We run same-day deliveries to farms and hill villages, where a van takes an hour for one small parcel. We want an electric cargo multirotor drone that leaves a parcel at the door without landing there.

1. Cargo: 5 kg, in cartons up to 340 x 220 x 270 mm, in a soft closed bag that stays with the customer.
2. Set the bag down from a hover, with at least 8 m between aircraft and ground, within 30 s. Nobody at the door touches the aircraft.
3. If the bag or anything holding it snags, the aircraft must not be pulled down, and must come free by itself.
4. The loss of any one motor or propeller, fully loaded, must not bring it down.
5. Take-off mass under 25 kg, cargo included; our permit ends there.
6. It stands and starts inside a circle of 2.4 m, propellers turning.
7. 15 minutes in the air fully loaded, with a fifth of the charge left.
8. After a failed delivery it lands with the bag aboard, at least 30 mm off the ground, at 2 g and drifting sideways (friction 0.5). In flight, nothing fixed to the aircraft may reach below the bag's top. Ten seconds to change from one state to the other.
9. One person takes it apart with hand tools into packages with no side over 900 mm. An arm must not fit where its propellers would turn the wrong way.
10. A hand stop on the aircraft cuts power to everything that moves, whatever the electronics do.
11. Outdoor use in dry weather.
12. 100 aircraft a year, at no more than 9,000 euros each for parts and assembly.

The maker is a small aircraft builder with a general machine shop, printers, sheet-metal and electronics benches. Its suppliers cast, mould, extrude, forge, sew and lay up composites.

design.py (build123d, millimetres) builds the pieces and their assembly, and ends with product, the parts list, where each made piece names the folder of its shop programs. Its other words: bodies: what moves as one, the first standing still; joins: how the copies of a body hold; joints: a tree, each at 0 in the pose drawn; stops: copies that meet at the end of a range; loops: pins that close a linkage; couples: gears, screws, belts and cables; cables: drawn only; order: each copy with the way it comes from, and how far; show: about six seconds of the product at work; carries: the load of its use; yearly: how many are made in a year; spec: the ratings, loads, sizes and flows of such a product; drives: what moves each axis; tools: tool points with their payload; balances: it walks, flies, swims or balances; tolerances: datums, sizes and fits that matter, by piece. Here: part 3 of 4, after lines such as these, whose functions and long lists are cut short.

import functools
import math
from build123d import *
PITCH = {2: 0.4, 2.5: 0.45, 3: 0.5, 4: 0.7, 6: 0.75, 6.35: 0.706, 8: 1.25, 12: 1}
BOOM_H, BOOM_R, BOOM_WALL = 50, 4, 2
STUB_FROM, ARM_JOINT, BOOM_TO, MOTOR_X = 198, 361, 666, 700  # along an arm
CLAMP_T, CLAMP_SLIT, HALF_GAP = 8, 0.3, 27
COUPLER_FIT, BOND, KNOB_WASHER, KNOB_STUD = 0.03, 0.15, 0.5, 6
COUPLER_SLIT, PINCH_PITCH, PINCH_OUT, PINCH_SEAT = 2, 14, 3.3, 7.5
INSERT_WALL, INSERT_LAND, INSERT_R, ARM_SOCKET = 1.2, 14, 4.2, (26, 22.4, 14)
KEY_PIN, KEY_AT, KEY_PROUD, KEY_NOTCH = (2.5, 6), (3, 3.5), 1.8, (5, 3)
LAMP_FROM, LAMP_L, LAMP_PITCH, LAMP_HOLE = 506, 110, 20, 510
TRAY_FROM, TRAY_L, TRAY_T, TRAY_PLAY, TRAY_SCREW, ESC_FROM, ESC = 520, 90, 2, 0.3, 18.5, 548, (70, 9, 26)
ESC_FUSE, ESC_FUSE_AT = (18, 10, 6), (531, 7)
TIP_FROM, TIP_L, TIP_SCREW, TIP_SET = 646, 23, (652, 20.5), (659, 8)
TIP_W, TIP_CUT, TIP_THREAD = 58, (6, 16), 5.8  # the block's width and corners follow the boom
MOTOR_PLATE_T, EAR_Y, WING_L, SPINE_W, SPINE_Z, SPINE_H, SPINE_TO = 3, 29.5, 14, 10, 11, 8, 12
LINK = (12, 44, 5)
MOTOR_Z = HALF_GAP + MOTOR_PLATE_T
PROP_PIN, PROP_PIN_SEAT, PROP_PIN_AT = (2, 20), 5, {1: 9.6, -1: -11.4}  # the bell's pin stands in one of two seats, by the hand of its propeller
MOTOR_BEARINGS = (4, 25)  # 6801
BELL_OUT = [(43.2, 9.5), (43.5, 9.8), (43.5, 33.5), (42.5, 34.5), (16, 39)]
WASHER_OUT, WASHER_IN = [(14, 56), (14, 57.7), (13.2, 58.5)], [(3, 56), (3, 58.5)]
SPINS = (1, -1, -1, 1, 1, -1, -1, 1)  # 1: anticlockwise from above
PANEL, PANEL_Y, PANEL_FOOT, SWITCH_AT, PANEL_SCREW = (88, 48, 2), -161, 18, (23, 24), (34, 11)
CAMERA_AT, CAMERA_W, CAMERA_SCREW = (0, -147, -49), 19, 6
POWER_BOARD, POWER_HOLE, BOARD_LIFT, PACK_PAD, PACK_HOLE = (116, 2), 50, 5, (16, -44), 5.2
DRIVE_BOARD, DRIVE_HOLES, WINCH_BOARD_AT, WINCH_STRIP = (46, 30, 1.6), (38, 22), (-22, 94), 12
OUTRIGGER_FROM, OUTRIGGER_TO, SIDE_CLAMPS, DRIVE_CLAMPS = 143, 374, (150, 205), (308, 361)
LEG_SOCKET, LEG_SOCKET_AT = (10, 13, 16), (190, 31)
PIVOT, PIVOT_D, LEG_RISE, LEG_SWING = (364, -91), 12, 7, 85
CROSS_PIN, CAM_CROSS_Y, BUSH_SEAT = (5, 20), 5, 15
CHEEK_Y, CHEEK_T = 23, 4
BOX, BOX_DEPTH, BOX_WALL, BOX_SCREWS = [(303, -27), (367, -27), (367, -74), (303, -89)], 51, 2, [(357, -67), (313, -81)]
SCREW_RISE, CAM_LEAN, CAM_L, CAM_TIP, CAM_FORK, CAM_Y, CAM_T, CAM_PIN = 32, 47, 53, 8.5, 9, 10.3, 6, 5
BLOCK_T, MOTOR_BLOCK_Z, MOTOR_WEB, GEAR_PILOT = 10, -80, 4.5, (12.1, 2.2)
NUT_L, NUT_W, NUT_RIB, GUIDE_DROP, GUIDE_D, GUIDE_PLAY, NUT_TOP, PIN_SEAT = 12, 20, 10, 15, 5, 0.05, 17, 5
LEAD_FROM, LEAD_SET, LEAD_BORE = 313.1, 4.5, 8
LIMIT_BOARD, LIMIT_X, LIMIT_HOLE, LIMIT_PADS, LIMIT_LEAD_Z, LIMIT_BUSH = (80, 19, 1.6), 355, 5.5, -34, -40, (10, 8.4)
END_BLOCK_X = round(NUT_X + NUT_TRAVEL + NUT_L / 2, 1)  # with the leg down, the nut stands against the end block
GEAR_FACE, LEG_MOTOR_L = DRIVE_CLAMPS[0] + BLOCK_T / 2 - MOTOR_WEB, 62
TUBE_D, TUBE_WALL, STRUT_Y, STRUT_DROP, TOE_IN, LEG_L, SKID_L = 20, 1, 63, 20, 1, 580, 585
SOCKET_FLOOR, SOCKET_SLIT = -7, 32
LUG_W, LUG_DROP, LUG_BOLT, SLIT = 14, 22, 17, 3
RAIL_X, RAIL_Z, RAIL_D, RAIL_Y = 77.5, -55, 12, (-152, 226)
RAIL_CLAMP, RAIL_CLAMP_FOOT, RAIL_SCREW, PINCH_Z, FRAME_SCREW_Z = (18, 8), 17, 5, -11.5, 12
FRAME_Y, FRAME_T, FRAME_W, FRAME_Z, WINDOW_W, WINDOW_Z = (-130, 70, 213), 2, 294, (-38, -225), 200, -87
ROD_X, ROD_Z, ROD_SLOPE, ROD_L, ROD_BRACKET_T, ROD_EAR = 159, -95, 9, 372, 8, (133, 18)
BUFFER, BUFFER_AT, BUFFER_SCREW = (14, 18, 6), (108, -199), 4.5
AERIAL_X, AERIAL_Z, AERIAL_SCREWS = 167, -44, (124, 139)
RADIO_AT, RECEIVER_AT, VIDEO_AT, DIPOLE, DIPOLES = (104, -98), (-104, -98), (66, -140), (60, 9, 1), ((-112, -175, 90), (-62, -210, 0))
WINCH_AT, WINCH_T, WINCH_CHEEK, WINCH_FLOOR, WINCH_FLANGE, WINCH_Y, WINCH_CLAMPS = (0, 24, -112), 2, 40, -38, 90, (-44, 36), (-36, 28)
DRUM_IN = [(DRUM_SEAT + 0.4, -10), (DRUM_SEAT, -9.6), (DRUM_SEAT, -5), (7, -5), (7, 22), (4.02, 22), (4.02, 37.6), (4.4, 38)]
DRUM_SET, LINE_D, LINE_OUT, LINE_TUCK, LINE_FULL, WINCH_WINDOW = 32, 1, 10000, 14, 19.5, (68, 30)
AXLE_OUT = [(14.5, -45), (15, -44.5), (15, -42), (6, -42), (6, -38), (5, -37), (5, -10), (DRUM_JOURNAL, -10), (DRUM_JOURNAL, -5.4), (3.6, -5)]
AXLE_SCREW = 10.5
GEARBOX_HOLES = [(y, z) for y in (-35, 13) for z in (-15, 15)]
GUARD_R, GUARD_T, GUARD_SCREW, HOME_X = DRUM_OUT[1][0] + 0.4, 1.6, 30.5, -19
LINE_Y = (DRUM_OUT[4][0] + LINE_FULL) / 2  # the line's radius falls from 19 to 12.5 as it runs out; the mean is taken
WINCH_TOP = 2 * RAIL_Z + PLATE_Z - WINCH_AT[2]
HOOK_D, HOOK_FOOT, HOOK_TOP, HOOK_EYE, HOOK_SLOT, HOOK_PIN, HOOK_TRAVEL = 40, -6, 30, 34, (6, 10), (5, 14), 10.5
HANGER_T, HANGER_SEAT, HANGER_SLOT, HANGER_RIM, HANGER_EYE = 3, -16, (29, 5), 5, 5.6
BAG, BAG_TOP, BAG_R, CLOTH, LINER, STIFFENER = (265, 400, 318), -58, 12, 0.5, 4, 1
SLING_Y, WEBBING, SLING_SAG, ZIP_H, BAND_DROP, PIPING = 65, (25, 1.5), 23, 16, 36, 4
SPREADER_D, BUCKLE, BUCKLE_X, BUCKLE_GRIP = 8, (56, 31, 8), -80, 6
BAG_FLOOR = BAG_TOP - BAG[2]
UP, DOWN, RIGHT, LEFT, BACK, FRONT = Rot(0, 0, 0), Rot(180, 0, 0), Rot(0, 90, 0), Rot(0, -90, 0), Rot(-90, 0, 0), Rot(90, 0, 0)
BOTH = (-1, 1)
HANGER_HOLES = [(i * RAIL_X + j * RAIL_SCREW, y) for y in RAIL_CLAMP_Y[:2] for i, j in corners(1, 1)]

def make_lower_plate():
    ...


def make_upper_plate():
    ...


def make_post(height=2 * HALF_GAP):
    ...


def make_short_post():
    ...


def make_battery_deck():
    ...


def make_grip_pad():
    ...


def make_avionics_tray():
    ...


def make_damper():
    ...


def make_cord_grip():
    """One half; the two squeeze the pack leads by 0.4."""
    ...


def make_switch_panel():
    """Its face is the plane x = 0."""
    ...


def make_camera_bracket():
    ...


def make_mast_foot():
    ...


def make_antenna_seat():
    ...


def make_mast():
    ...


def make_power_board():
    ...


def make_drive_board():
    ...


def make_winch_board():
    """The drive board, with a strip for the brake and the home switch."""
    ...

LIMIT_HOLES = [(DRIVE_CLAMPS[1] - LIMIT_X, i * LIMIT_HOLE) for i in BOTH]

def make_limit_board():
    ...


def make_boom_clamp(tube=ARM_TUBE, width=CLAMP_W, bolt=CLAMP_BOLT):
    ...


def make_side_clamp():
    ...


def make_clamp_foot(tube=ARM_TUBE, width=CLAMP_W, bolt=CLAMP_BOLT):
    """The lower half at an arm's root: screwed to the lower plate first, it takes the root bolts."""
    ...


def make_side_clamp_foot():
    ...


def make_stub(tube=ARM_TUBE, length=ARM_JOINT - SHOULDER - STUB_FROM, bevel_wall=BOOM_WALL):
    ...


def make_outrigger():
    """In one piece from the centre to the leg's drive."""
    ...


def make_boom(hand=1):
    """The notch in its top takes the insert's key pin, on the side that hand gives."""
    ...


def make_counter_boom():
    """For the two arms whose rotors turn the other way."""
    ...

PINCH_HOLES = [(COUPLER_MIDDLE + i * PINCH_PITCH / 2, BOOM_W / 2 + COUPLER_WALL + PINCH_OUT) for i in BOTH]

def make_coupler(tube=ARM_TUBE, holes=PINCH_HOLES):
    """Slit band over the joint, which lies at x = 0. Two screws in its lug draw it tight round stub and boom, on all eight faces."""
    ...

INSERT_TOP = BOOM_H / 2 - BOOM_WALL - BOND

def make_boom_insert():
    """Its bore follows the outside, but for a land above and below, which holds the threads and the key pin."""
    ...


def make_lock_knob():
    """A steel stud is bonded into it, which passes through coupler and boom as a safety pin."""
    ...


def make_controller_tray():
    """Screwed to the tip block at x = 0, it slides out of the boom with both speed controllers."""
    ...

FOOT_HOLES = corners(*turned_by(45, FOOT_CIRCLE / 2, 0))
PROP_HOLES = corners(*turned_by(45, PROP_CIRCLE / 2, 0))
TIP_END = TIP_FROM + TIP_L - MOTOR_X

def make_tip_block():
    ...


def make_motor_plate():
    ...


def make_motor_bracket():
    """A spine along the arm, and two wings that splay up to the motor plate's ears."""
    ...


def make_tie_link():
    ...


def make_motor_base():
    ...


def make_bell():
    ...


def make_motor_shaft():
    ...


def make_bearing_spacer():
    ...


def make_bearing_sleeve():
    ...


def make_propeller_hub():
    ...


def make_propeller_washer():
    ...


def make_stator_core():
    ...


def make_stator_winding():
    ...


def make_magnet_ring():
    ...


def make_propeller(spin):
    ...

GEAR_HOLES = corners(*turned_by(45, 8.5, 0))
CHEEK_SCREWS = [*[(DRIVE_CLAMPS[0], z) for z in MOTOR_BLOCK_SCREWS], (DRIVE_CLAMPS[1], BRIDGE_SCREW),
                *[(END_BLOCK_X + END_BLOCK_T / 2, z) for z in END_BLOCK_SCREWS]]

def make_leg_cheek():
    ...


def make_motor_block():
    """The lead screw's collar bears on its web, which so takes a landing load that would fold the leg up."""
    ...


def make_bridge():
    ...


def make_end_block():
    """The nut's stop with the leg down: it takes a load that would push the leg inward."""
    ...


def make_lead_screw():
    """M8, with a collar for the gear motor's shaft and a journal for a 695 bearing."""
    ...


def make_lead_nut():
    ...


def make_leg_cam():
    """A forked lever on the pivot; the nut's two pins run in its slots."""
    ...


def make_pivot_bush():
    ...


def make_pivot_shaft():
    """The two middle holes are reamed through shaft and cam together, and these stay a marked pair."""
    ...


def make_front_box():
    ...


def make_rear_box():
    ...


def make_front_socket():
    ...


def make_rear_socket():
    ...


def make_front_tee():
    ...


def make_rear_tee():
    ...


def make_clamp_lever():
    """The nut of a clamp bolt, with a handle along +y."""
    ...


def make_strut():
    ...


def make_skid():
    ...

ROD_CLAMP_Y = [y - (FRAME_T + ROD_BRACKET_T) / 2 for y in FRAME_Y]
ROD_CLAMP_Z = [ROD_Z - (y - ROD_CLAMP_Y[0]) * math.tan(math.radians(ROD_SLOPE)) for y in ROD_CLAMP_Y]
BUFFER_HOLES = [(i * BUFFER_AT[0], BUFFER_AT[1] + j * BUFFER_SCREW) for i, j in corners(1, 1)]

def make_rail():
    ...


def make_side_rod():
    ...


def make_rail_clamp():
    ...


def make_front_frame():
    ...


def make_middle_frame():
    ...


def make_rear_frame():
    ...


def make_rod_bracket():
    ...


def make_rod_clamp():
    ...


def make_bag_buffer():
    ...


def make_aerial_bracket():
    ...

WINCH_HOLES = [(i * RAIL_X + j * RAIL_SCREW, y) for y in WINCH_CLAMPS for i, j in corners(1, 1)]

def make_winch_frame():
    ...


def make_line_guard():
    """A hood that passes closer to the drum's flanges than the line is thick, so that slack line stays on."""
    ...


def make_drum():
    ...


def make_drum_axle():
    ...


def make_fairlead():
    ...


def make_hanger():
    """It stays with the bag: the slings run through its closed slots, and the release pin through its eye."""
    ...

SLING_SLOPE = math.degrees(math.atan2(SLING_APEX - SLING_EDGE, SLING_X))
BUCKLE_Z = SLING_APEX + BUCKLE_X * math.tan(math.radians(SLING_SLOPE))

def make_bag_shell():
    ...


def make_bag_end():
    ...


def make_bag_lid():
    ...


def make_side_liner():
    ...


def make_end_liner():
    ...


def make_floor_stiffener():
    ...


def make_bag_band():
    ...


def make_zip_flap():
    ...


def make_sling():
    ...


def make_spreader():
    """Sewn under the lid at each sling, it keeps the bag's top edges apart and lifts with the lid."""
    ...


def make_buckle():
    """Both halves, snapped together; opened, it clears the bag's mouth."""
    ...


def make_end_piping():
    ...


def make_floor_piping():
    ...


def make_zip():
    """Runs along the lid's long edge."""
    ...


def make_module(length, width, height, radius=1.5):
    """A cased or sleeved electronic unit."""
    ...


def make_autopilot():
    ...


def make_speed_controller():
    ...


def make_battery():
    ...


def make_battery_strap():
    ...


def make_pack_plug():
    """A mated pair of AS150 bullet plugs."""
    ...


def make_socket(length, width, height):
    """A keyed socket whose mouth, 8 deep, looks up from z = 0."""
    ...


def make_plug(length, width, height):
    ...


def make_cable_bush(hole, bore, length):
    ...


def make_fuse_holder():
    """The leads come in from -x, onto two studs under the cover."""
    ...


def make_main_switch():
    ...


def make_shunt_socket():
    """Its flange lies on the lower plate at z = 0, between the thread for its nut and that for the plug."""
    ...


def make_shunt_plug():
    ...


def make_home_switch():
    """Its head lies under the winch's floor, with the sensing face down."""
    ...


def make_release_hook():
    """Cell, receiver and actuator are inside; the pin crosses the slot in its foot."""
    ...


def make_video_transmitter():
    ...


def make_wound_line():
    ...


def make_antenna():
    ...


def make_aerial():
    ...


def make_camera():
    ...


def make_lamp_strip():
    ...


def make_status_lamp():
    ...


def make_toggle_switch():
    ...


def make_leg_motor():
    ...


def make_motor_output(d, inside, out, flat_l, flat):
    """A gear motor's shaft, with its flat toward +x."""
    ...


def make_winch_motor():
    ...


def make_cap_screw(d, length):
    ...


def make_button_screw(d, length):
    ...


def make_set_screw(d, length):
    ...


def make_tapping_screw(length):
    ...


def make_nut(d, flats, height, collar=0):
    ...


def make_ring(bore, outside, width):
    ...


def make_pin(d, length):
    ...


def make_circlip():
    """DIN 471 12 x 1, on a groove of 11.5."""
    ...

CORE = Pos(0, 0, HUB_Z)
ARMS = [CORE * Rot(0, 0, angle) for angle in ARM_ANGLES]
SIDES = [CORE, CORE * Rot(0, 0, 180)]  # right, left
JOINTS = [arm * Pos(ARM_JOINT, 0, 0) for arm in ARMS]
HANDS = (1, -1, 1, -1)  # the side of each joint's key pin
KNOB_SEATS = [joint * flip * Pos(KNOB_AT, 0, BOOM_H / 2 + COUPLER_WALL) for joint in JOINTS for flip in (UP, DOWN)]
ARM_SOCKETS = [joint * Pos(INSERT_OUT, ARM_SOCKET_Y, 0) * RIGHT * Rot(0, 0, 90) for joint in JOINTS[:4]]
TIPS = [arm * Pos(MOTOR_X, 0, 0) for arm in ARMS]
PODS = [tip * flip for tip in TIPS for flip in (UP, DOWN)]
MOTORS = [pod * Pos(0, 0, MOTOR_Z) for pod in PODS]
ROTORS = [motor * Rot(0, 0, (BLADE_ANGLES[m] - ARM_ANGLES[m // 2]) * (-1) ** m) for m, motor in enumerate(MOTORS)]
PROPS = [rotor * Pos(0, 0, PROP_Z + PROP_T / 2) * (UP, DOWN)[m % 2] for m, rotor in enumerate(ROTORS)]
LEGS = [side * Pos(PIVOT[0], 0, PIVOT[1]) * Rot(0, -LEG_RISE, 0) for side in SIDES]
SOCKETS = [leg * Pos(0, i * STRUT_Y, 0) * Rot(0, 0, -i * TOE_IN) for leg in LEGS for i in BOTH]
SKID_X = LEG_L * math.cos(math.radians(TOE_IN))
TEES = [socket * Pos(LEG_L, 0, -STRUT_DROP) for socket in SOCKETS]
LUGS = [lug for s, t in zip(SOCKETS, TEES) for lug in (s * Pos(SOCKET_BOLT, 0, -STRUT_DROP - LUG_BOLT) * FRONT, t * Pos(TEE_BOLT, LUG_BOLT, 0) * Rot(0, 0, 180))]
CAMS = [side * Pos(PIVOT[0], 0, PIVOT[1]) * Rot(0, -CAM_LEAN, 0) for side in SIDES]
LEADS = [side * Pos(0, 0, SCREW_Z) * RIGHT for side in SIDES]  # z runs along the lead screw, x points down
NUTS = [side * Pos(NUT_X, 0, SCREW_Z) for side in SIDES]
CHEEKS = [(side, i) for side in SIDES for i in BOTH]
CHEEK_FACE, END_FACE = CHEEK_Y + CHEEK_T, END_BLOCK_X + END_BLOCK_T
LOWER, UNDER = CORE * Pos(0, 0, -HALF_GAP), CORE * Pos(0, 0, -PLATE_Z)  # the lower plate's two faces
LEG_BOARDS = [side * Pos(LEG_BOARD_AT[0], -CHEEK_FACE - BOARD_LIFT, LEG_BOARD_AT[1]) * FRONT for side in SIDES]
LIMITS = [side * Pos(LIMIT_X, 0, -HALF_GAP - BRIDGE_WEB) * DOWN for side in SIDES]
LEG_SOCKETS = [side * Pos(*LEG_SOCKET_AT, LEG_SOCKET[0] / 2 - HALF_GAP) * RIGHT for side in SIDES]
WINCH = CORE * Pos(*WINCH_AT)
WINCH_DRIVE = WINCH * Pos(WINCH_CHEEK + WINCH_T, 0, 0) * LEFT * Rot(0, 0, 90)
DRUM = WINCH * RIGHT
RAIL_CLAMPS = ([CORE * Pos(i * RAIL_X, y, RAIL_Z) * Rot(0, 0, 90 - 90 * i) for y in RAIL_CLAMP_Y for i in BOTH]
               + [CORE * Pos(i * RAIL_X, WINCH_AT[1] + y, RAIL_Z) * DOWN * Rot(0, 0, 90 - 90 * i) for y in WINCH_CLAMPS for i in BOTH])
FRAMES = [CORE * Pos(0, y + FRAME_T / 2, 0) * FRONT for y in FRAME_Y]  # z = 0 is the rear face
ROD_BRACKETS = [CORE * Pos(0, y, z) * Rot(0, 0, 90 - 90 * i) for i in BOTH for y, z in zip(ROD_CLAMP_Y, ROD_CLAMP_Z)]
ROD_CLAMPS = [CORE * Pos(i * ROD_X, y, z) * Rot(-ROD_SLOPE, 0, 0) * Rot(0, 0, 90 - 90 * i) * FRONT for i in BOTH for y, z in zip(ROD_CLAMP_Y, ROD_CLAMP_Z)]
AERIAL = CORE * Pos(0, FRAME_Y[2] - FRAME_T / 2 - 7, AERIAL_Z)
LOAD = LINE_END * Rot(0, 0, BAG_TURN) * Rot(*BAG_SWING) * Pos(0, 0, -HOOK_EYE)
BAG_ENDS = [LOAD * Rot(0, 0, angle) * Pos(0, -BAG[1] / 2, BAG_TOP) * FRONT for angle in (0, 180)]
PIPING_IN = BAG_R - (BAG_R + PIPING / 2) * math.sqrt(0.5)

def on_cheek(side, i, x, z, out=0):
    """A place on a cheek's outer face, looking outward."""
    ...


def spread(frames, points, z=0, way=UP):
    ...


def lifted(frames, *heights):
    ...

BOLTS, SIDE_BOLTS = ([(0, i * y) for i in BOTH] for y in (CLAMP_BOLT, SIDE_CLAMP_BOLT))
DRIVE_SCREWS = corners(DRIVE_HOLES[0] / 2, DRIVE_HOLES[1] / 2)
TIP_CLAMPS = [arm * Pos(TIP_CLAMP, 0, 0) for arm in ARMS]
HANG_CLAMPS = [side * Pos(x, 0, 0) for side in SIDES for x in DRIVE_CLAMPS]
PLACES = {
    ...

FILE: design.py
    "Stub": [arm * Pos(STUB_FROM, 0, 0) for arm in ARMS],
    "Coupler": JOINTS,
    "Coupler screw": spread(JOINTS, PINCH_HOLES, PINCH_SEAT),
    "Boom insert": JOINTS,
    "Key pin": [joint * Pos(KEY_AT[0], hand * KEY_AT[1], INSERT_TOP + KEY_PROUD - KEY_PIN[1]) for joint, hand in zip(JOINTS, HANDS)],
    "Knob washer": KNOB_SEATS,
    "Lock knob": lifted(KNOB_SEATS, KNOB_WASHER),
    "Knob stud": lifted(KNOB_SEATS, KNOB_WASHER + KNOB_STUD),
    "Arm socket": ARM_SOCKETS,
    "Arm plug": ARM_SOCKETS,
    "Leg socket": LEG_SOCKETS,
    "Leg plug": LEG_SOCKETS,
    "Boom": JOINTS[0:4:2],
    "Counter boom": JOINTS[1:4:2],
    "Outrigger": [side * Pos(OUTRIGGER_FROM, 0, 0) for side in SIDES],
    "Controller tray": [arm * Pos(BOOM_TO, 0, 0) for arm in ARMS],
    "Tray screw": spread(PODS, [(TIP_END, 0)], TRAY_SCREW, RIGHT),
    "Speed controller": [arm * flip * Pos(ESC_FROM + ESC[0] / 2, TRAY_T / 2, 0) * BACK for arm in ARMS for flip in (UP, DOWN)],
    "Controller fuse": [arm * flip * Pos(ESC_FUSE_AT[0], TRAY_T / 2, -ESC_FUSE_AT[1]) * BACK for arm in ARMS for flip in (UP, DOWN)],
    "Green lamp strip": [arm * Pos(LAMP_FROM + LAMP_L / 2, 0, -BOOM_H / 2) * DOWN for arm in ARMS[:2]],
    "Red lamp strip": [arm * Pos(LAMP_FROM + LAMP_L / 2, 0, -BOOM_H / 2) * DOWN for arm in ARMS[2:]],
    # motor mounts
    "Tip block": TIPS,
    "Tip bolt": spread(TIP_CLAMPS, BOLTS, MOTOR_Z),
    "Tip nut": spread(TIP_CLAMPS, BOLTS, -MOTOR_Z, DOWN),
    "Tip set screw": [pod * Pos(TIP_SET[0] - MOTOR_X, TIP_W / 2, i * TIP_SET[1]) * BACK for pod in PODS for i in BOTH],
    "Motor plate": lifted(PODS, HALF_GAP),
    "Plate screw": spread(MOTORS, [(TIP_SCREW[0] - MOTOR_X, i * TIP_SCREW[1]) for i in BOTH]),
    "Motor bracket": PODS,
    "Ear screw": spread(MOTORS, [(0, i * EAR_Y) for i in BOTH]),
    "Spine screw": spread(PODS, [(BOOM_TO - MOTOR_X, 0)], SPINE_Z, LEFT),
    "Tie link": [tip * Pos(SPINE_TO, 0, 0) * RIGHT for tip in TIPS],
    "Link screw": spread(PODS, [(SPINE_TO + LINK[2], 0)], SPINE_Z, RIGHT),
    # motors
    "Motor screw": spread(PODS, FOOT_HOLES, HALF_GAP, DOWN),
    "Motor base": MOTORS,
    "Stator core": MOTORS,
    "Stator winding": MOTORS,
    "Motor bearing outer ring": lifted(MOTORS, *MOTOR_BEARINGS),
    "Motor bearing inner ring": lifted(ROTORS, *MOTOR_BEARINGS),
    "Bearing spacer": lifted(ROTORS, MOTOR_BEARINGS[1] + 5),
    "Bearing sleeve": lifted(ROTORS, MOTOR_BEARINGS[0] + 5),
    "Wave spring": lifted(ROTORS, MOTOR_BEARINGS[0] - 1),
    "Circlip": lifted(ROTORS, MOTOR_BEARINGS[0] - 2),
    "Motor shaft": ROTORS,
    "Bell": ROTORS,
    "Propeller pin": [rotor * Pos(0, PROP_PIN_AT[spin], BELL_OUT[-1][1] - PROP_PIN_SEAT) for rotor, spin in zip(ROTORS, SPINS)],
    "Magnet ring": ROTORS,
    "Propeller hub": ROTORS,
    "Left hand propeller": [p for p, spin in zip(PROPS, SPINS) if spin < 0],
    "Right hand propeller": [p for p, spin in zip(PROPS, SPINS) if spin > 0],
    "Propeller washer": ROTORS,
    "Propeller screw": spread(ROTORS, PROP_HOLES, WASHER_OUT[-1][1]),
    # leg drives
    "Drive clamp": [clamp * flip for clamp in HANG_CLAMPS for flip in (UP, DOWN)],
    "Drive bolt": spread(HANG_CLAMPS, SIDE_BOLTS, HALF_GAP),
    "Motor block": HANG_CLAMPS[0::2],
    "Cable bush": spread(HANG_CLAMPS[0::2], [(-BLOCK_T / 2, 0)], LIMIT_LEAD_Z, LEFT),
    "Bridge": HANG_CLAMPS[1::2],
    "End block": [side * Pos(END_BLOCK_X, 0, 0) for side in SIDES],
    "Leg cheek": [side * Pos(0, i * (CHEEK_Y + CHEEK_T / 2) + CHEEK_T / 2, 0) * FRONT for side, i in CHEEKS],
    "Cheek screw": [on_cheek(side, i, x, z) for side, i in CHEEKS for x, z in CHEEK_SCREWS],
    "Pivot bush": [on_cheek(side, i, *PIVOT, -CHEEK_T) for side, i in CHEEKS],
    "Leg motor": lifted(LEADS, GEAR_FACE),
    "Leg motor shaft": lifted(LEADS, GEAR_FACE),
    "Leg motor screw": spread(LEADS, GEAR_HOLES, GEAR_FACE + MOTOR_WEB),
    "Lead screw": lifted(LEADS, LEAD_FROM),
    "Lead set screw": spread(LEADS, [(5.5, 0)], LEAD_FROM + LEAD_SET, RIGHT),
    "Lead bearing outer ring": lifted(LEADS, END_BLOCK_X),
    "Lead bearing inner ring": lifted(LEADS, END_BLOCK_X),
    "Guide rod": spread(LEADS, [(GUIDE_DROP, 0)], END_FACE - 100),
    "Lead nut": NUTS,
    "Cam pin": [nut * way * Pos(0, 0, NUT_W / 2 - PIN_SEAT) for nut in NUTS for way in (FRONT, BACK)],
    "Limit magnet": lifted(NUTS, NUT_TOP - 2),
    "Limit board": LIMITS,
    "Limit screw": spread(LIMITS, LIMIT_HOLES, LIMIT_BOARD[2]),
    "Board screw": spread(LEG_BOARDS, DRIVE_SCREWS, DRIVE_BOARD[2]),
    "Front box": [side * Pos(0, -CHEEK_FACE, 0) for side in SIDES],
    "Rear box": [side * Pos(0, CHEEK_FACE, 0) for side in SIDES],
    "Box screw": [on_cheek(side, i, x, z, BOX_DEPTH) for side, i in CHEEKS for x, z in BOX_SCREWS],
    # legs
    "Leg cam": CAMS,
    "Pivot shaft": [leg * FRONT for leg in LEGS],
    "Cross pin": [hub * Pos(0, i * y, 0) * RIGHT * Pos(0, 0, -CROSS_PIN[1] / 2) for leg, cam in zip(LEGS, CAMS) for hub, y in ((cam, CAM_CROSS_Y), (leg, STRUT_Y)) for i in BOTH],
    "Front socket": SOCKETS[0::2],
    "Rear socket": SOCKETS[1::2],
    "Strut": spread(SOCKETS, [(SOCKET_FLOOR, 0)], -STRUT_DROP, RIGHT),
    "Front tee": TEES[0::2],
    "Rear tee": TEES[1::2],
    "Skid": spread(LEGS, [(SKID_X, SKID_L / 2)], -STRUT_DROP, FRONT),
    "Clamp lever": lifted(LUGS, LUG_W / 2),
    "Clamp bolt": spread(LUGS, [(0, 0)], -LUG_W / 2, DOWN),
    # cradle
    "Rail": spread([CORE], [(i * RAIL_X, RAIL_Y[0]) for i in BOTH], RAIL_Z, BACK),
    "Rail clamp": RAIL_CLAMPS,
    "Pinch screw": spread(RAIL_CLAMPS, [(RAIL_CLAMP[0] / 2, 0)], PINCH_Z, RIGHT),
    "Hanger screw": spread([LOWER], HANGER_HOLES) + spread([WINCH], WINCH_HOLES, WINCH_TOP - WINCH_T, DOWN),
    "Front frame": FRAMES[:1],
    "Middle frame": FRAMES[1:2],
    "Rear frame": FRAMES[2:],
    "Frame screw": spread(FRAMES, [(i * RAIL_X, RAIL_Z + FRAME_SCREW_Z) for i in BOTH], FRAME_T),
    "Rod bracket": [bracket * FRONT for bracket in ROD_BRACKETS],
    "Bracket screw": [frame * Pos(i * ROD_EAR[0], z + j * ROD_EAR[1], 0) * DOWN for i in BOTH for frame, z in zip(FRAMES, ROD_CLAMP_Z) for j in BOTH],
    "Rod clamp": ROD_CLAMPS,
    "Rod screw": spread(ROD_BRACKETS, [(FRAME_W / 2 - 6, 0)], 0, LEFT),
    "Side rod": [CORE * Pos(i * ROD_X, ROD_CLAMP_Y[0], ROD_Z) * Rot(-ROD_SLOPE, 0, 0) * BACK * Pos(0, 0, -5) for i in BOTH],
    "Bag buffer": spread(FRAMES[:1], [(i * BUFFER_AT[0], BUFFER_AT[1]) for i in BOTH], FRAME_T),
    "Buffer screw": spread(FRAMES[:1], BUFFER_HOLES, 0, DOWN),
    "Aerial bracket": [AERIAL],
    "Aerial screw": spread(FRAMES[2:], [(x, AERIAL_Z) for x in AERIAL_SCREWS], 0, DOWN),
    "Aerial": [AERIAL * Pos(AERIAL_X, 0, 0)],
    "Aerial nut": [AERIAL * Pos(AERIAL_X, 0, 3)],

    "Data radio": [FRAMES[2] * Pos(*RADIO_AT, FRAME_T)],
    "Receiver": [FRAMES[2] * Pos(*RECEIVER_AT, FRAME_T)],
    "Receiver aerial": [FRAMES[2] * Pos(x, z, FRAME_T) * Rot(0, 0, angle) for x, z, angle in DIPOLES],
    "Video transmitter": [FRAMES[2] * Pos(*VIDEO_AT, FRAME_T)],
    # winch
    "Winch frame": [WINCH],
    "Winch motor": [WINCH_DRIVE],
    "Winch motor shaft": [WINCH_DRIVE],
    "Winch motor screw": spread([WINCH_DRIVE], GEARBOX_HOLES, WINCH_T),
    "Drum": [DRUM],
    "Wound line": [DRUM],
    "Drum set screw": [DRUM * Pos(0, 11, DRUM_SET) * BACK],
    "Drum bearing outer ring": lifted([DRUM], DRUM_IN[0][1]),
    "Drum bearing inner ring": lifted([DRUM], DRUM_IN[0][1]),
    "Drum axle": [DRUM],
    "Axle screw": spread([DRUM], [(i * AXLE_SCREW, 0) for i in BOTH], AXLE_OUT[0][1], DOWN),
    "Axle nut": spread([DRUM], [(i * AXLE_SCREW, 0) for i in BOTH], -WINCH_CHEEK),
    "Fairlead": [WINCH * Pos(0, LINE_Y, WINCH_FLOOR)],
    "Fairlead nut": [WINCH * Pos(0, LINE_Y, WINCH_FLOOR)],
    "Home switch": [WINCH * Pos(HOME_X, LINE_Y, WINCH_FLOOR - WINCH_T)],
    "Home switch nut": [WINCH * Pos(HOME_X, LINE_Y, WINCH_FLOOR)],
    "Line guard": [WINCH],
    "Guard screw": spread([WINCH], [(0, i * GUARD_SCREW) for i in BOTH], WINCH_FLOOR - WINCH_T, DOWN),
    "Release hook": [LOAD],
    "Release pin": [LOAD * RIGHT * Pos(0, 0, -HOOK_PIN[1] / 2)],
    "Home magnet": lifted([LOAD], HOOK_TOP),
    "Hook buffer": lifted([LOAD], HOOK_TOP),
    # bag
    "Hanger": [LOAD * Pos(-HANGER_T / 2, 0, 0) * RIGHT * Rot(0, 0, 90)],
    "Sling": spread([LOAD], [(0, i * SLING_Y) for i in BOTH]),
    "Buckle": [LOAD * Pos(BUCKLE_X, i * SLING_Y, BUCKLE_Z) * Rot(0, -SLING_SLOPE, 0) for i in BOTH],
    "Spreader": spread([LOAD], [(CLOTH - BAG[0] / 2, i * SLING_Y) for i in BOTH], BAG_TOP - SPREADER_D / 2, RIGHT),
    "Bag shell": [LOAD],
    "Bag end": BAG_ENDS,
    "Bag lid": [LOAD * Pos(0, BAG[1] / 2, BAG_TOP)],
    "Zip": spread([LOAD], [(i * (BAG[0] / 2 - 4), 0) for i in BOTH], BAG_TOP + CLOTH),
    "Zip flap": lifted(BAG_ENDS, CLOTH),
    "Bag band": spread(BAG_ENDS, [(0, WEBBING[0] / 2 - BAND_DROP)], CLOTH),
    "End piping": lifted(BAG_ENDS, CLOTH + PIPING / 2),
    "Floor piping": spread([LOAD], [(i * (BAG[0] / 2 - PIPING_IN), 0) for i in BOTH], BAG_FLOOR + PIPING_IN, FRONT),
    "End liner": lifted(BAG_ENDS, -LINER),
    "Side liner": [LOAD * Rot(0, 0, angle) * Pos(0, LINER + CLOTH - BAG[0] / 2, BAG_TOP - SPREADER_D) * FRONT for angle in (90, -90)],
    "Floor stiffener": [LOAD * Pos(0, BAG[1] / 2 - 1, BAG_FLOOR + CLOTH)],
}

if __name__ == "__main__":
    def copies(piece, name):
        return [place * piece for place in PLACES[name]]

    assembly = Compound(children=[
        *copies(make_lower_plate(), "Lower plate"),  # Lower plate
        *copies(make_upper_plate(), "Upper plate"),  # Upper plate
        *copies(make_post(), "Post"),  # Post
        *copies(make_short_post(), "Short post"),  # Short post
        *copies(make_button_screw(3, 8), "Post screw"),  # Post screw
        *copies(make_battery_deck(), "Battery deck"),  # Battery deck
        *copies(make_grip_pad(), "Grip pad"),  # Grip pad
        *copies(make_battery(), "Battery"),  # Battery
        *copies(make_battery_strap(), "Battery strap"),  # Battery strap
        *copies(make_pack_plug(), "Plus plug"),  # Plus plug
        *copies(make_pack_plug(), "Minus plug"),  # Minus plug
        *copies(make_cord_grip(), "Cord grip"),  # Cord grip
        *copies(make_button_screw(3, 20), "Grip bolt"),  # Grip bolt
        *copies(make_nut(3, 5.5, 2.4, 4), "Grip nut"),  # Grip nut
        *copies(make_fuse_holder(), "Main fuse"),  # Main fuse
        *copies(make_main_switch(), "Main switch"),  # Main switch
        *copies(make_button_screw(3, 12), "Fuse screw"),  # Fuse screw
        *copies(make_shunt_socket(), "Shunt socket"),  # Shunt socket
        *copies(make_nut(12, 14, 3), "Shunt nut"),  # Shunt nut
        *copies(make_shunt_plug(), "Shunt plug"),  # Shunt plug
        *copies(make_power_board(), "Power board"),  # Power board
        *copies(make_drive_board(), "Drive board"),  # Drive board
        *copies(make_winch_board(), "Winch board"),  # Winch board
        *copies(make_ring(3.2, 6, BOARD_LIFT), "Board spacer"),  # Board spacer
        *copies(make_button_screw(3, 16), "Board bolt"),  # Board bolt
        *copies(make_nut(3, 5.5, 2.4, 4), "Board nut"),  # Board nut
        *copies(make_avionics_tray(), "Avionics tray"),  # Avionics tray
        *copies(make_damper(), "Damper"),  # Damper
        *copies(make_autopilot(), "Autopilot"),  # Autopilot
        *copies(make_module(24, 40, 12), "Logic regulator"),  # Logic regulator
        *copies(make_module(40, 24, 12), "Drive regulator"),  # Drive regulator
        *copies(make_switch_panel(), "Switch panel"),  # Switch panel
        *copies(make_toggle_switch(), "Switch"),  # Switch
        *copies(make_nut(6, 10, 2), "Switch nut"),  # Switch nut
        *copies(make_status_lamp(), "Status lamp"),  # Status lamp
        *copies(make_button_screw(3, 10), "Panel screw"),  # Panel screw
        *copies(make_nut(3, 5.5, 2.4, 4), "Panel nut"),  # Panel nut
        *copies(make_camera_bracket(), "Camera bracket"),  # Camera bracket
        *copies(make_camera(), "Camera"),  # Camera
        *copies(make_cap_screw(2, 6), "Camera screw"),  # Camera screw
        *copies(make_tapping_screw(13), "Camera bracket screw"),  # Camera bracket screw
        *copies(make_mast_foot(), "Mast foot"),  # Mast foot
        *copies(make_nut(8, 13, 4), "Mast nut"),  # Mast nut
        *copies(make_mast(), "Mast"),  # Mast
        *copies(make_antenna_seat(), "Antenna seat"),  # Antenna seat
        *copies(make_antenna(), "Satellite antenna"),  # Satellite antenna
        *copies(make_boom_clamp(), "Boom clamp"),  # Boom clamp
        *copies(make_clamp_foot(), "Clamp foot"),  # Clamp foot
        *copies(make_side_clamp(), "Side clamp"),  # Side clamp
        *copies(make_side_clamp_foot(), "Side clamp foot"),  # Side clamp foot
        *copies(make_cap_screw(3, 35), "Root bolt"),  # Root bolt
        *copies(make_button_screw(3, 8), "Foot screw"),  # Foot screw
        *copies(make_stub(), "Stub"),  # Stub
        *copies(make_coupler(), "Coupler"),  # Coupler
        *copies(make_cap_screw(3, 16), "Coupler screw"),  # Coupler screw
        *copies(make_boom_insert(), "Boom insert"),  # Boom insert
        *copies(make_pin(*KEY_PIN), "Key pin"),  # Key pin
        *copies(make_ring(4.3, 9, KNOB_WASHER), "Knob washer"),  # Knob washer
        *copies(make_lock_knob(), "Lock knob"),  # Lock knob
        *copies(make_set_screw(4, 16), "Knob stud"),  # Knob stud
        *copies(make_socket(*ARM_SOCKET), "Arm socket"),  # Arm socket
        *copies(make_plug(*ARM_SOCKET[:2], 10), "Arm plug"),  # Arm plug
        *copies(make_socket(*LEG_SOCKET), "Leg socket"),  # Leg socket
        *copies(make_plug(*LEG_SOCKET[:2], 10), "Leg plug"),  # Leg plug
        *copies(make_boom(), "Boom"),  # Boom
        *copies(make_counter_boom(), "Counter boom"),  # Counter boom
        *copies(make_outrigger(), "Outrigger"),  # Outrigger
        *copies(make_controller_tray(), "Controller tray"),  # Controller tray
        *copies(make_tapping_screw(9.5), "Tray screw"),  # Tray screw
        *copies(make_speed_controller(), "Speed controller"),  # Speed controller
        *copies(make_module(*ESC_FUSE), "Controller fuse"),  # Controller fuse
        *copies(make_lamp_strip(), "Green lamp strip"),  # Green lamp strip
        *copies(make_lamp_strip(), "Red lamp strip"),  # Red lamp strip
        *copies(make_tip_block(), "Tip block"),  # Tip block
        *copies(make_cap_screw(3, 65), "Tip bolt"),  # Tip bolt
        *copies(make_nut(3, 5.5, 2.4, 4), "Tip nut"),  # Tip nut
        *copies(make_set_screw(3, 5), "Tip set screw"),  # Tip set screw
        *copies(make_motor_plate(), "Motor plate"),  # Motor plate
        *copies(make_button_screw(3, 8), "Plate screw"),  # Plate screw
        *copies(make_motor_bracket(), "Motor bracket"),  # Motor bracket
        *copies(make_button_screw(3, 8), "Ear screw"),  # Ear screw
        *copies(make_button_screw(3, 10), "Spine screw"),  # Spine screw
        *copies(make_tie_link(), "Tie link"),  # Tie link
        *copies(make_button_screw(3, 12), "Link screw"),  # Link screw
        *copies(make_button_screw(4, 10), "Motor screw"),  # Motor screw
        *copies(make_motor_base(), "Motor base"),  # Motor base
        *copies(make_stator_core(), "Stator core"),  # Stator core
        *copies(make_stator_winding(), "Stator winding"),  # Stator winding
        *copies(make_ring(15.1, 21, 5), "Motor bearing outer ring"),  # Motor bearing outer ring
        *copies(make_ring(12, 14.9, 5), "Motor bearing inner ring"),  # Motor bearing inner ring
        *copies(make_bearing_spacer(), "Bearing spacer"),  # Bearing spacer
        *copies(make_bearing_sleeve(), "Bearing sleeve"),  # Bearing sleeve
        *copies(make_ring(12.2, 14.8, 1), "Wave spring"),  # Wave spring
        *copies(make_circlip(), "Circlip"),  # Circlip
        *copies(make_motor_shaft(), "Motor shaft"),  # Motor shaft
        *copies(make_bell(), "Bell"),  # Bell
        *copies(make_pin(*PROP_PIN), "Propeller pin"),  # Propeller pin
        *copies(make_magnet_ring(), "Magnet ring"),  # Magnet ring
        *copies(make_propeller_hub(), "Propeller hub"),  # Propeller hub
        *copies(make_propeller(-1), "Left hand propeller"),  # Left hand propeller
        *copies(make_propeller(1), "Right hand propeller"),  # Right hand propeller
        *copies(make_propeller_washer(), "Propeller washer"),  # Propeller washer
        *copies(make_button_screw(3, 25), "Propeller screw"),  # Propeller screw
        *copies(make_side_clamp(), "Drive clamp"),  # Drive clamp
        *copies(make_cap_screw(3, 60), "Drive bolt"),  # Drive bolt
        *copies(make_motor_block(), "Motor block"),  # Motor block
        *copies(make_cable_bush(*LIMIT_BUSH, BLOCK_T), "Cable bush"),  # Cable bush
        *copies(make_bridge(), "Bridge"),  # Bridge
        *copies(make_end_block(), "End block"),  # End block
        *copies(make_leg_cheek(), "Leg cheek"),  # Leg cheek
        *copies(make_button_screw(3, 10), "Cheek screw"),  # Cheek screw
        *copies(make_pivot_bush(), "Pivot bush"),  # Pivot bush
        *copies(make_leg_motor(), "Leg motor"),  # Leg motor
        *copies(make_motor_output(4, 5.9, 12, 8, 3.5), "Leg motor shaft"),  # Leg motor shaft
        *copies(make_cap_screw(2.5, 8), "Leg motor screw"),  # Leg motor screw
        *copies(make_lead_screw(), "Lead screw"),  # Lead screw
        *copies(make_set_screw(3, 4), "Lead set screw"),  # Lead set screw
        *copies(make_ring(7.8, 13, 4), "Lead bearing outer ring"),  # Lead bearing outer ring
        *copies(make_ring(5, 7.6, 4), "Lead bearing inner ring"),  # Lead bearing inner ring
        *copies(make_pin(GUIDE_D, 100), "Guide rod"),  # Guide rod
        *copies(make_lead_nut(), "Lead nut"),  # Lead nut
        *copies(make_pin(CAM_PIN, 10), "Cam pin"),  # Cam pin
        *copies(make_pin(4, 2), "Limit magnet"),  # Limit magnet
        *copies(make_limit_board(), "Limit board"),  # Limit board
        *copies(make_cap_screw(2.5, 8), "Limit screw"),  # Limit screw
        *copies(make_button_screw(3, 10), "Board screw"),  # Board screw
        *copies(make_front_box(), "Front box"),  # Front box
        *copies(make_rear_box(), "Rear box"),  # Rear box
        *copies(make_cap_screw(3, 55), "Box screw"),  # Box screw
        *copies(make_leg_cam(), "Leg cam"),  # Leg cam
        *copies(make_pivot_shaft(), "Pivot shaft"),  # Pivot shaft
        *copies(make_pin(*CROSS_PIN), "Cross pin"),  # Cross pin
        *copies(make_front_socket(), "Front socket"),  # Front socket
        *copies(make_rear_socket(), "Rear socket"),  # Rear socket
        *copies(make_strut(), "Strut"),  # Strut
        *copies(make_front_tee(), "Front tee"),  # Front tee
        *copies(make_rear_tee(), "Rear tee"),  # Rear tee
        *copies(make_skid(), "Skid"),  # Skid
        *copies(make_clamp_lever(), "Clamp lever"),  # Clamp lever
        *copies(make_cap_screw(4, 20), "Clamp bolt"),  # Clamp bolt
        *copies(make_rail(), "Rail"),  # Rail
        *copies(make_rail_clamp(), "Rail clamp"),  # Rail clamp
        *copies(make_cap_screw(3, 16), "Pinch screw"),  # Pinch screw
        *copies(make_button_screw(3, 8), "Hanger screw"),  # Hanger screw
        *copies(make_front_frame(), "Front frame"),  # Front frame
        *copies(make_middle_frame(), "Middle frame"),  # Middle frame
        *copies(make_rear_frame(), "Rear frame"),  # Rear frame
        *copies(make_button_screw(3, 10), "Frame screw"),  # Frame screw
        *copies(make_rod_bracket(), "Rod bracket"),  # Rod bracket
        *copies(make_button_screw(3, 10), "Bracket screw"),  # Bracket screw
        *copies(make_rod_clamp(), "Rod clamp"),  # Rod clamp
        *copies(make_button_screw(3, 10), "Rod screw"),  # Rod screw
        *copies(make_side_rod(), "Side rod"),  # Side rod
        *copies(make_bag_buffer(), "Bag buffer"),  # Bag buffer
        *copies(make_button_screw(3, 8), "Buffer screw"),  # Buffer screw
        *copies(make_aerial_bracket(), "Aerial bracket"),  # Aerial bracket
        *copies(make_button_screw(3, 10), "Aerial screw"),  # Aerial screw
        *copies(make_aerial(), "Aerial"),  # Aerial
        *copies(make_nut(6.35, 8, 2), "Aerial nut"),  # Aerial nut
        *copies(make_module(30, 56, 12), "Data radio"),  # Data radio
        *copies(make_module(22, 40, 10), "Receiver"),  # Receiver
        *copies(make_module(*DIPOLE, 0.3), "Receiver aerial"),  # Receiver aerial
        *copies(make_video_transmitter(), "Video transmitter"),  # Video transmitter
        *copies(make_winch_frame(), "Winch frame"),  # Winch frame
        *copies(make_winch_motor(), "Winch motor"),  # Winch motor
        *copies(make_motor_output(8, 29.9, 15, 12, 7), "Winch motor shaft"),  # Winch motor shaft
        *copies(make_button_screw(4, 6), "Winch motor screw"),  # Winch motor screw
        *copies(make_drum(), "Drum"),  # Drum
        *copies(make_wound_line(), "Wound line"),  # Wound line
        *copies(make_set_screw(4, 8), "Drum set screw"),  # Drum set screw
        *copies(make_ring(10.8, 16, 5), "Drum bearing outer ring"),  # Drum bearing outer ring
        *copies(make_ring(8, 10.6, 5), "Drum bearing inner ring"),  # Drum bearing inner ring
        *copies(make_drum_axle(), "Drum axle"),  # Drum axle
        *copies(make_button_screw(3, 10), "Axle screw"),  # Axle screw
        *copies(make_nut(3, 5.5, 2.4, 4), "Axle nut"),  # Axle nut
        *copies(make_fairlead(), "Fairlead"),  # Fairlead
        *copies(make_nut(8, 13, 4), "Fairlead nut"),  # Fairlead nut
        *copies(make_home_switch(), "Home switch"),  # Home switch
        *copies(make_nut(8, 13, 4), "Home switch nut"),  # Home switch nut
        *copies(make_line_guard(), "Line guard"),  # Line guard
        *copies(make_tapping_screw(9.5), "Guard screw"),  # Guard screw
        *copies(make_release_hook(), "Release hook"),  # Release hook
        *copies(make_pin(*HOOK_PIN), "Release pin"),  # Release pin
        *copies(make_ring(28, 36, 2), "Home magnet"),  # Home magnet
        *copies(make_ring(8.2, 18, 5), "Hook buffer"),  # Hook buffer
        *copies(make_hanger(), "Hanger"),  # Hanger
        *copies(make_sling(), "Sling"),  # Sling
        *copies(make_buckle(), "Buckle"),  # Buckle
        *copies(make_spreader(), "Spreader"),  # Spreader
        *copies(make_bag_shell(), "Bag shell"),  # Bag shell
        *copies(make_bag_end(), "Bag end"),  # Bag end
        *copies(make_bag_lid(), "Bag lid"),  # Bag lid
        *copies(make_zip(), "Zip"),  # Zip
        *copies(make_zip_flap(), "Zip flap"),  # Zip flap
        *copies(make_bag_band(), "Bag band"),  # Bag band
        *copies(make_end_piping(), "End piping"),  # End piping
        *copies(make_floor_piping(), "Floor piping"),  # Floor piping
        *copies(make_end_liner(), "End liner"),  # End liner
        *copies(make_side_liner(), "Side liner"),  # Side liner
        *copies(make_floor_stiffener(), "Floor stiffener"),  # Floor stiffener
    ])


def made(folder, material, finish):
    return {"folder": folder, "material": material, "finish": finish}


def unit(name, material, finish, grams, **more):
    return {"bought": name, "material": material, "finish": finish, "grams": grams, **more}


def carbon(name, finish, grams):
    return unit(f"roll-wrapped carbon tube, {name}", "carbon fibre", f"{finish} plastic", grams)


def threads(d, spans, male=False):
    return [{"male": male, "d": d, "pitch": PITCH[d], "from": a, "to": b} for a, b in spans]


def point(frame, x=0, y=0, z=0):
    return [round(v, 3) for v in (frame * Pos(x, y, z)).position]


def way(frame, x=0, y=0, z=1):
    return [round(v, 5) + 0.0 for v in ((frame * Pos(x, y, z)).position - frame.position).normalized()]


def of(name, part=0, parts=1):
    """The copies of a piece that belong to one of several like units."""
    each = len(PLACES[name]) // parts
    return [f"{name}-{part * each + k + 1}" for k in range(each)]


def all_of(names, part=0, parts=1):
    return [copy for name in names for copy in of(name, part, parts)]


def pairs(first, second, how):
    """Joins each copy of the more numerous piece to its copy of the other."""
    a, b = (of(name) if isinstance(name, str) else name for name in (first, second))
    count = max(len(a), len(b))
    return [[a[k * len(a) // count], b[k * len(b) // count], how] for k in range(count)]


def put(copies, local=(0, 0, 1), travel=40):
    """Steps that bring copies in along a direction of their own; those that come the same way share a step."""
    steps = {}
    for copy in of(copies) if isinstance(copies, str) else copies:
        name, number = copy.rsplit("-", 1)
        steps.setdefault(tuple(way(PLACES[name][int(number) - 1], *local)), []).append(copy)
    return [{"put": names, "from": list(direction), "travel": travel} for direction, names in steps.items()]


def bring(names, frame, local=(0, 0, 1), travel=40):
    return [{"put": names, "from": way(frame, *local), "travel": travel}]


def group(name, first, *steps):
    return [{"group": name, "steps": [{"put": first}, *[step for some in steps for step in some]]}]


def tied(copies):
    return [{"put": [copy], "in_place": "tied"} for copy in copies]


MOTOR_SET = "frameless outrunner motor set 7807, 36 slots, 42 poles, 100 KV, 44.4 V, 24 A"
LEG_MOTOR = "retract gear motor, 22 mm planetary gearbox 19 to 1, 24 V 0.6 A, 400 rpm, 0.18 N m"
WINCH_MOTOR = "right-angle gear motor, bevel and planetary gearbox 14 to 1, 24 V 3 A, 320 rpm, 1.3 N m, shaft 8 mm, with encoder and spring brake that slips at 2.7 N m"
RELEASE = "radio-controlled payload release, 15 kg, with self-locking actuator, receiver and protected cell"
PIECES = {
    "Lower plate": made("lower_plate", "aluminium 7075-T6", "#2b2e33 anodised aluminium"),
    "Upper plate": made("upper_plate", "aluminium 7075-T6", "#2b2e33 anodised aluminium"),
    "Post": made("post", "aluminium 6061-T6", "#b3202c anodised aluminium"),
    "Short post": made("short_post", "aluminium 6061-T6", "#b3202c anodised aluminium"),
    "Post screw": {"bought": "ISO7380 M3x8"},
    "Battery deck": made("battery_deck", "phenolic laminate", "#2b2e33 plastic"),
    "Grip pad": made("grip_pad", "foam", "black foam"),
    "Battery": unit("lithium polymer pack 12S 44.4 V 11 Ah 25 C, with protection board, 125 A fuse, thermistor and gauge", "lithium polymer", "#33363c plastic", 2500),
    "Battery strap": unit("hook and loop battery strap 20 x 400", "fabric", "black fabric", 8),
    "Plus plug": unit("AS150 anti-spark bullet plug pair, 150 A, red, pin on the pack's side", "PA6", "#d8433c plastic", 14),
    "Minus plug": unit("AS150 bullet plug pair, 150 A, black, sleeve on the pack's side", "PA6", "black plastic", 14),
    "Cord grip": made("cord_grip", "PA12", "black plastic"),
    "Grip bolt": {"bought": "ISO7380 M3x20"},
    "Grip nut": {"bought": "ISO10511 M3"},
    "Main fuse": unit("bolt-down fuse 200 A 58 V in a covered holder with two M5 studs", "PA6-GF30", "black plastic", 38),
    "Main switch": unit("solid-state main switch 100 V 250 A, with precharge, enable loop and two fused standby outlets", "aluminium", "#17191d anodised aluminium", 75),
    "Fuse screw": {"bought": "ISO7380 M3x12"},
    "Shunt socket": unit("M12 panel socket, 4 pins", "brass", "nickel", 9, threads=threads(12, [((0, 0, -8), (0, 0, 0)), ((0, 0, 2), (0, 0, 8))], male=True)),
    "Shunt nut": unit("panel nut M12 x 1", "brass", "nickel", 1.4, threads=threads(12, [((0, 0, 0), (0, 0, 3))])),
    "Shunt plug": unit("M12 shorting plug, two bridges, with self-locking screw ring", "PA6", "#d8433c plastic", 5, threads=threads(12, [((0, 0, 0), (0, 0, 8))])),
    "Power board": made("power_board", "FR4", "green"),
    "Drive board": made("drive_board", "FR4", "green"),
    "Winch board": made("winch_board", "FR4", "green"),
    "Board spacer": unit("round spacer M3 x 5, bore 3.2, outside 6, nylon", "PA6", "white plastic", 0.12),
    "Board bolt": {"bought": "ISO7380 M3x16"},
    "Board nut": {"bought": "ISO10511 M3"},
    "Avionics tray": made("avionics_tray", "phenolic laminate", "#2b2e33 plastic"),
    "Damper": made("damper", "foam", "grey foam"),
    "Autopilot": unit("autopilot with three inertial units and barometer, 16 outputs, two supply inlets and current-limited ports, 5 V 3 W", "ABS", "#e07b2a plastic", 70),
    "Logic regulator": unit("step-down regulator 100 V in, 5.2 V 6 A out", "ABS", "black plastic", 22),
    "Drive regulator": unit("two-quadrant synchronous step-down regulator 100 V in, 24 V 5 A out, returns up to 5 A from its output to the supply", "ABS", "black plastic", 24),
    "Switch panel": made("switch_panel", "aluminium 5052-H32", "#6d7075 anodised aluminium"),
    "Switch": unit("locking two-pole toggle switch with an M6 bush, 28 V 5 A", "nickel plated brass", "nickel", 5, threads=threads(6, [((0, 0, -PANEL[2]), (0, 0, 5))], male=True)),
    "Switch nut": unit("panel nut M6 x 0.75", "brass", "nickel", 0.8, threads=threads(6, [((0, 0, 0), (0, 0, 2))])),
    "Status lamp": unit("dome lamp 16 mm, red LED, 5 V 0.5 W, self-adhesive", "PC", "#f0452a plastic", 3),
    "Panel screw": {"bought": "ISO7380 M3x10"},
    "Panel nut": {"bought": "ISO10511 M3"},
    "Camera bracket": made("camera_bracket", "PA12", "black plastic"),
    "Camera": unit("video camera 19 x 19, 5 V 1 W", "ABS", "black plastic", 9, threads=threads(2, [((i * CAMERA_W / 2, 0, 0), (i * (CAMERA_W / 2 - 4), 0, 0)) for i in BOTH])),
    "Camera screw": {"bought": "ISO4762 M2x6"},
    "Camera bracket screw": {"bought": "TAPPING 2.9x13"},
    "Mast foot": made("mast_foot", "aluminium 6061-T6", "#17191d anodised aluminium"),
    "Mast nut": {"bought": "ISO4035 M8"},
    "Mast": made("mast", "aluminium 7075-T6", "#2b2e33 anodised aluminium"),
    "Antenna seat": made("antenna_seat", "aluminium 6061-T6", "#c2652b anodised aluminium"),
    "Satellite antenna": unit("satellite receiver with compass, 58 mm, 5 V 0.5 W", "ABS", "#e9e6da plastic", 33),
    "Boom clamp": made("boom_clamp", "aluminium 6061-T6", "aluminium"),
    "Clamp foot": made("clamp_foot", "aluminium 6061-T6", "aluminium"),
    "Side clamp": made("side_clamp", "aluminium 6061-T6", "aluminium"),
    "Side clamp foot": made("side_clamp_foot", "aluminium 6061-T6", "aluminium"),
    "Root bolt": {"bought": "ISO4762 M3x35"},
    "Foot screw": {"bought": "ISO7380 M3x8"},
    "Stub": carbon("octagonal, 48 x 50 x 2, 110 GPa lengthwise, 161 long", "#2b2e33", 80),
    "Coupler": made("coupler", "aluminium 6061-T6", "aluminium"),
    "Coupler screw": {"bought": "ISO4762 M3x16"},
    "Boom insert": made("boom_insert", "aluminium 6061-T6", "aluminium"),
    "Key pin": {"bought": "ISO2338 2.5x6"},
    "Knob washer": {"bought": "DIN137 M4"},
    "Lock knob": made("lock_knob", "aluminium 7075-T6", "#b3202c anodised aluminium"),
    "Knob stud": {"bought": "ISO4026 M4x16"},
    "Arm socket": unit("power and signal socket, 2 x 60 A and 4 pins", "PA6", "#e6b800 plastic", 9),
    "Arm plug": unit("power and signal plug, 2 x 60 A and 4 pins", "PA6", "#e6b800 plastic", 8),
    "Leg socket": unit("latching power and signal socket, 2 x 15 A and 2 pins", "PA6", "black plastic", 3),
    "Leg plug": unit("latching power and signal plug, 2 x 15 A and 2 pins", "PA6", "black plastic", 3),
    "Boom": made("boom", "aluminium 6061-T6", "#2b2e33 anodised aluminium"),
    "Counter boom": made("counter_boom", "aluminium 6061-T6", "#2b2e33 anodised aluminium"),
    "Outrigger": carbon("octagonal, 30 x 50 x 2, 110 GPa lengthwise, 231 long", "#2b2e33", 95),
    "Controller tray": made("controller_tray", "PA12", "black plastic"),
    "Tray screw": {"bought": "TAPPING 2.9x9.5"},
    "Speed controller": unit("brushless speed controller, sensorless, 6 to 12 cells, 50 A, with a protected 5 V outlet", "aluminium", "#17191d anodised aluminium", 45),
    "Controller fuse": unit("in-line blade fuse 30 A 58 V, sleeved", "PA6", "black plastic", 3),
    "Green lamp strip": unit("LED strip, 6 green lamps, 5 V 1 W, self-adhesive", "PET", "#7dffb0 plastic", 2),
    "Red lamp strip": unit("LED strip, 6 red lamps, 5 V 1 W, self-adhesive", "PET", "#ff5a3c plastic", 2),
    "Tip block": made("tip_block", "aluminium 6061-T6", "aluminium"),
    "Tip bolt": {"bought": "ISO4762 M3x65"},
    "Tip nut": {"bought": "ISO10511 M3"},
    "Tip set screw": {"bought": "ISO4026 M3x5"},
    "Motor plate": made("motor_plate", "aluminium 7075-T6", "#8d9096 anodised aluminium"),
    "Plate screw": {"bought": "ISO7380 M3x8"},
    "Motor bracket": made("motor_bracket", "aluminium 6061-T6", "#b3202c anodised aluminium"),
    "Ear screw": {"bought": "ISO7380 M3x8"},
    "Spine screw": {"bought": "ISO7380 M3x10"},
    "Tie link": made("tie_link", "aluminium 6061-T6", "#b3202c anodised aluminium"),
    "Link screw": {"bought": "ISO7380 M3x12"},
    "Motor screw": {"bought": "ISO7380 M4x10"},
    "Motor base": made("motor_base", "aluminium 6061-T6", "#17191d anodised aluminium"),
    "Stator core": unit(MOTOR_SET, "electrical steel", "dark grey steel", 68),
    "Stator winding": unit(MOTOR_SET, "copper", "copper", 36),
    "Motor bearing outer ring": {"bought": "BEARING 6801"},
    "Motor bearing inner ring": {"bought": "BEARING 6801"},
    "Bearing spacer": made("bearing_spacer", "brass C360", "brass"),
    "Bearing sleeve": made("bearing_sleeve", "aluminium 6061-T6", "aluminium"),
    "Wave spring": unit("wave spring washer 12.2 x 14.8, free height 1.6, 70 N at 1.0", "spring steel", "blackened spring steel", 0.15),
    "Circlip": unit("shaft circlip DIN 471 12 x 1, groove 11.5 x 1.1", "spring steel", "blackened spring steel", 0.5),
    "Motor shaft": made("motor_shaft", "stainless steel 303", "stainless steel"),
    "Bell": made("bell", "aluminium 6061-T6", "#17191d anodised aluminium"),
    "Propeller pin": {"bought": "ISO2338 2x20"},
    "Magnet ring": unit(MOTOR_SET, "steel and neodymium", "nickel", 48),
    "Propeller hub": made("propeller_hub", "aluminium 6061-T6", "aluminium"),
    "Left hand propeller": unit("carbon propeller 28 x 9.2 inches, clockwise, with two 2.2 mm pin holes 22.8 apart", "carbon fibre", "#26271f plastic", 90),
    "Right hand propeller": unit("carbon propeller 28 x 9.2 inches, anticlockwise, with two 2.2 mm pin holes 19.2 apart", "carbon fibre", "#26271f plastic", 90),
    "Propeller washer": made("propeller_washer", "aluminium 6061-T6", "#17191d anodised aluminium"),
    "Propeller screw": {"bought": "ISO7380 M3x25"},
    "Drive clamp": made("side_clamp", "aluminium 6061-T6", "#17191d anodised aluminium"),
    "Drive bolt": {"bought": "ISO4762 M3x60"},
    "Motor block": made("motor_block", "aluminium 6061-T6", "#17191d anodised aluminium"),
    "Cable bush": unit("push-in cable bush for a 10 mm hole, 10 long", "PA6", "black plastic", 0.2),
    "Bridge": made("bridge", "aluminium 6061-T6", "#17191d anodised aluminium"),
    "End block": made("end_block", "aluminium 6061-T6", "#17191d anodised aluminium"),
    "Leg cheek": made("leg_cheek", "aluminium 7075-T6", "#2b2e33 anodised aluminium"),
    "Cheek screw": {"bought": "ISO7380 M3x10"},
    "Pivot bush": made("pivot_bush", "phosphor bronze", "bronze"),
    "Leg motor": unit(LEG_MOTOR, "steel and zinc", "black paint", 105, threads=threads(2.5, [((x, y, 0), (x, y, -4)) for x, y in GEAR_HOLES])),
    "Leg motor shaft": unit(LEG_MOTOR, "steel C45", "steel", 2),
    "Leg motor screw": {"bought": "ISO4762 M2.5x8"},
    "Lead screw": made("lead_screw", "stainless steel 303", "stainless steel"),
    "Lead set screw": {"bought": "ISO4026 M3x4"},
    "Lead bearing outer ring": {"bought": "BEARING 695"},
    "Lead bearing inner ring": {"bought": "BEARING 695"},
    "Guide rod": unit("hardened and ground shaft 5 h6 x 100, stainless", "hardened stainless steel", "stainless steel", 15.2),
    "Lead nut": made("lead_nut", "phosphor bronze", "bronze"),
    "Cam pin": {"bought": "ISO2338 5x10"},
    "Limit magnet": {"bought": "MAGNET 4x2"},
    "Limit board": made("limit_board", "FR4", "black"),
    "Limit screw": {"bought": "ISO4762 M2.5x8"},
    "Board screw": {"bought": "ISO7380 M3x10"},
    "Front box": made("front_box", "PA12", "#232a36 plastic"),
    "Rear box": made("rear_box", "PA12", "#232a36 plastic"),
    "Box screw": {"bought": "ISO4762 M3x55"},
    "Leg cam": made("leg_cam", "aluminium 7075-T6", "#17191d anodised aluminium"),
    "Pivot shaft": made("pivot_shaft", "alloy steel 42CrMo4", "nickel"),
    "Cross pin": unit("hardened dowel pin 5 m6 x 20, steel, ISO 8734", "hardened steel, 60 HRC", "ground steel", 3.05),
    "Front socket": made("front_socket", "aluminium 6061-T6", "#17191d anodised aluminium"),
    "Rear socket": made("rear_socket", "aluminium 6061-T6", "#17191d anodised aluminium"),
    "Strut": carbon("20 x 1, 573 long", "#3a3b3c", 53),
    "Front tee": made("front_tee", "aluminium 6061-T6", "#17191d anodised aluminium"),
    "Rear tee": made("rear_tee", "aluminium 6061-T6", "#17191d anodised aluminium"),
    "Skid": carbon("20 x 1, 585 long", "#3a3b3c", 54),
    "Clamp lever": made("clamp_lever", "aluminium 6061-T6", "#b3202c anodised aluminium"),
    "Clamp bolt": {"bought": "ISO4762 M4x20"},
    "Rail": carbon("12 x 1, 378 long", "#2b2e33", 20),
    "Rail clamp": made("rail_clamp", "aluminium 6061-T6", "#17191d anodised aluminium"),
    "Pinch screw": {"bought": "ISO4762 M3x16"},
    "Hanger screw": {"bought": "ISO7380 M3x8"},
    "Front frame": made("front_frame", "phenolic laminate", "#3c4654 plastic"),
    "Middle frame": made("middle_frame", "phenolic laminate", "#3c4654 plastic"),
    "Rear frame": made("rear_frame", "phenolic laminate", "#22262d plastic"),
    "Frame screw": {"bought": "ISO7380 M3x10"},
    "Rod bracket": made("rod_bracket", "aluminium 6061-T6", "#17191d anodised aluminium"),
    "Bracket screw": {"bought": "ISO7380 M3x10"},
    "Rod clamp": made("rod_clamp", "aluminium 6061-T6", "#b3202c anodised aluminium"),
    "Rod screw": {"bought": "ISO7380 M3x10"},
    "Side rod": carbon("12 x 1, 372 long", "#2b2e33", 20),
    "Bag buffer": made("bag_buffer", "acetal (POM)", "white plastic"),
    "Buffer screw": {"bought": "ISO7380 M3x8"},
    "Aerial bracket": made("aerial_bracket", "aluminium 6061-T6", "#17191d anodised aluminium"),
    "Aerial screw": {"bought": "ISO7380 M3x10"},
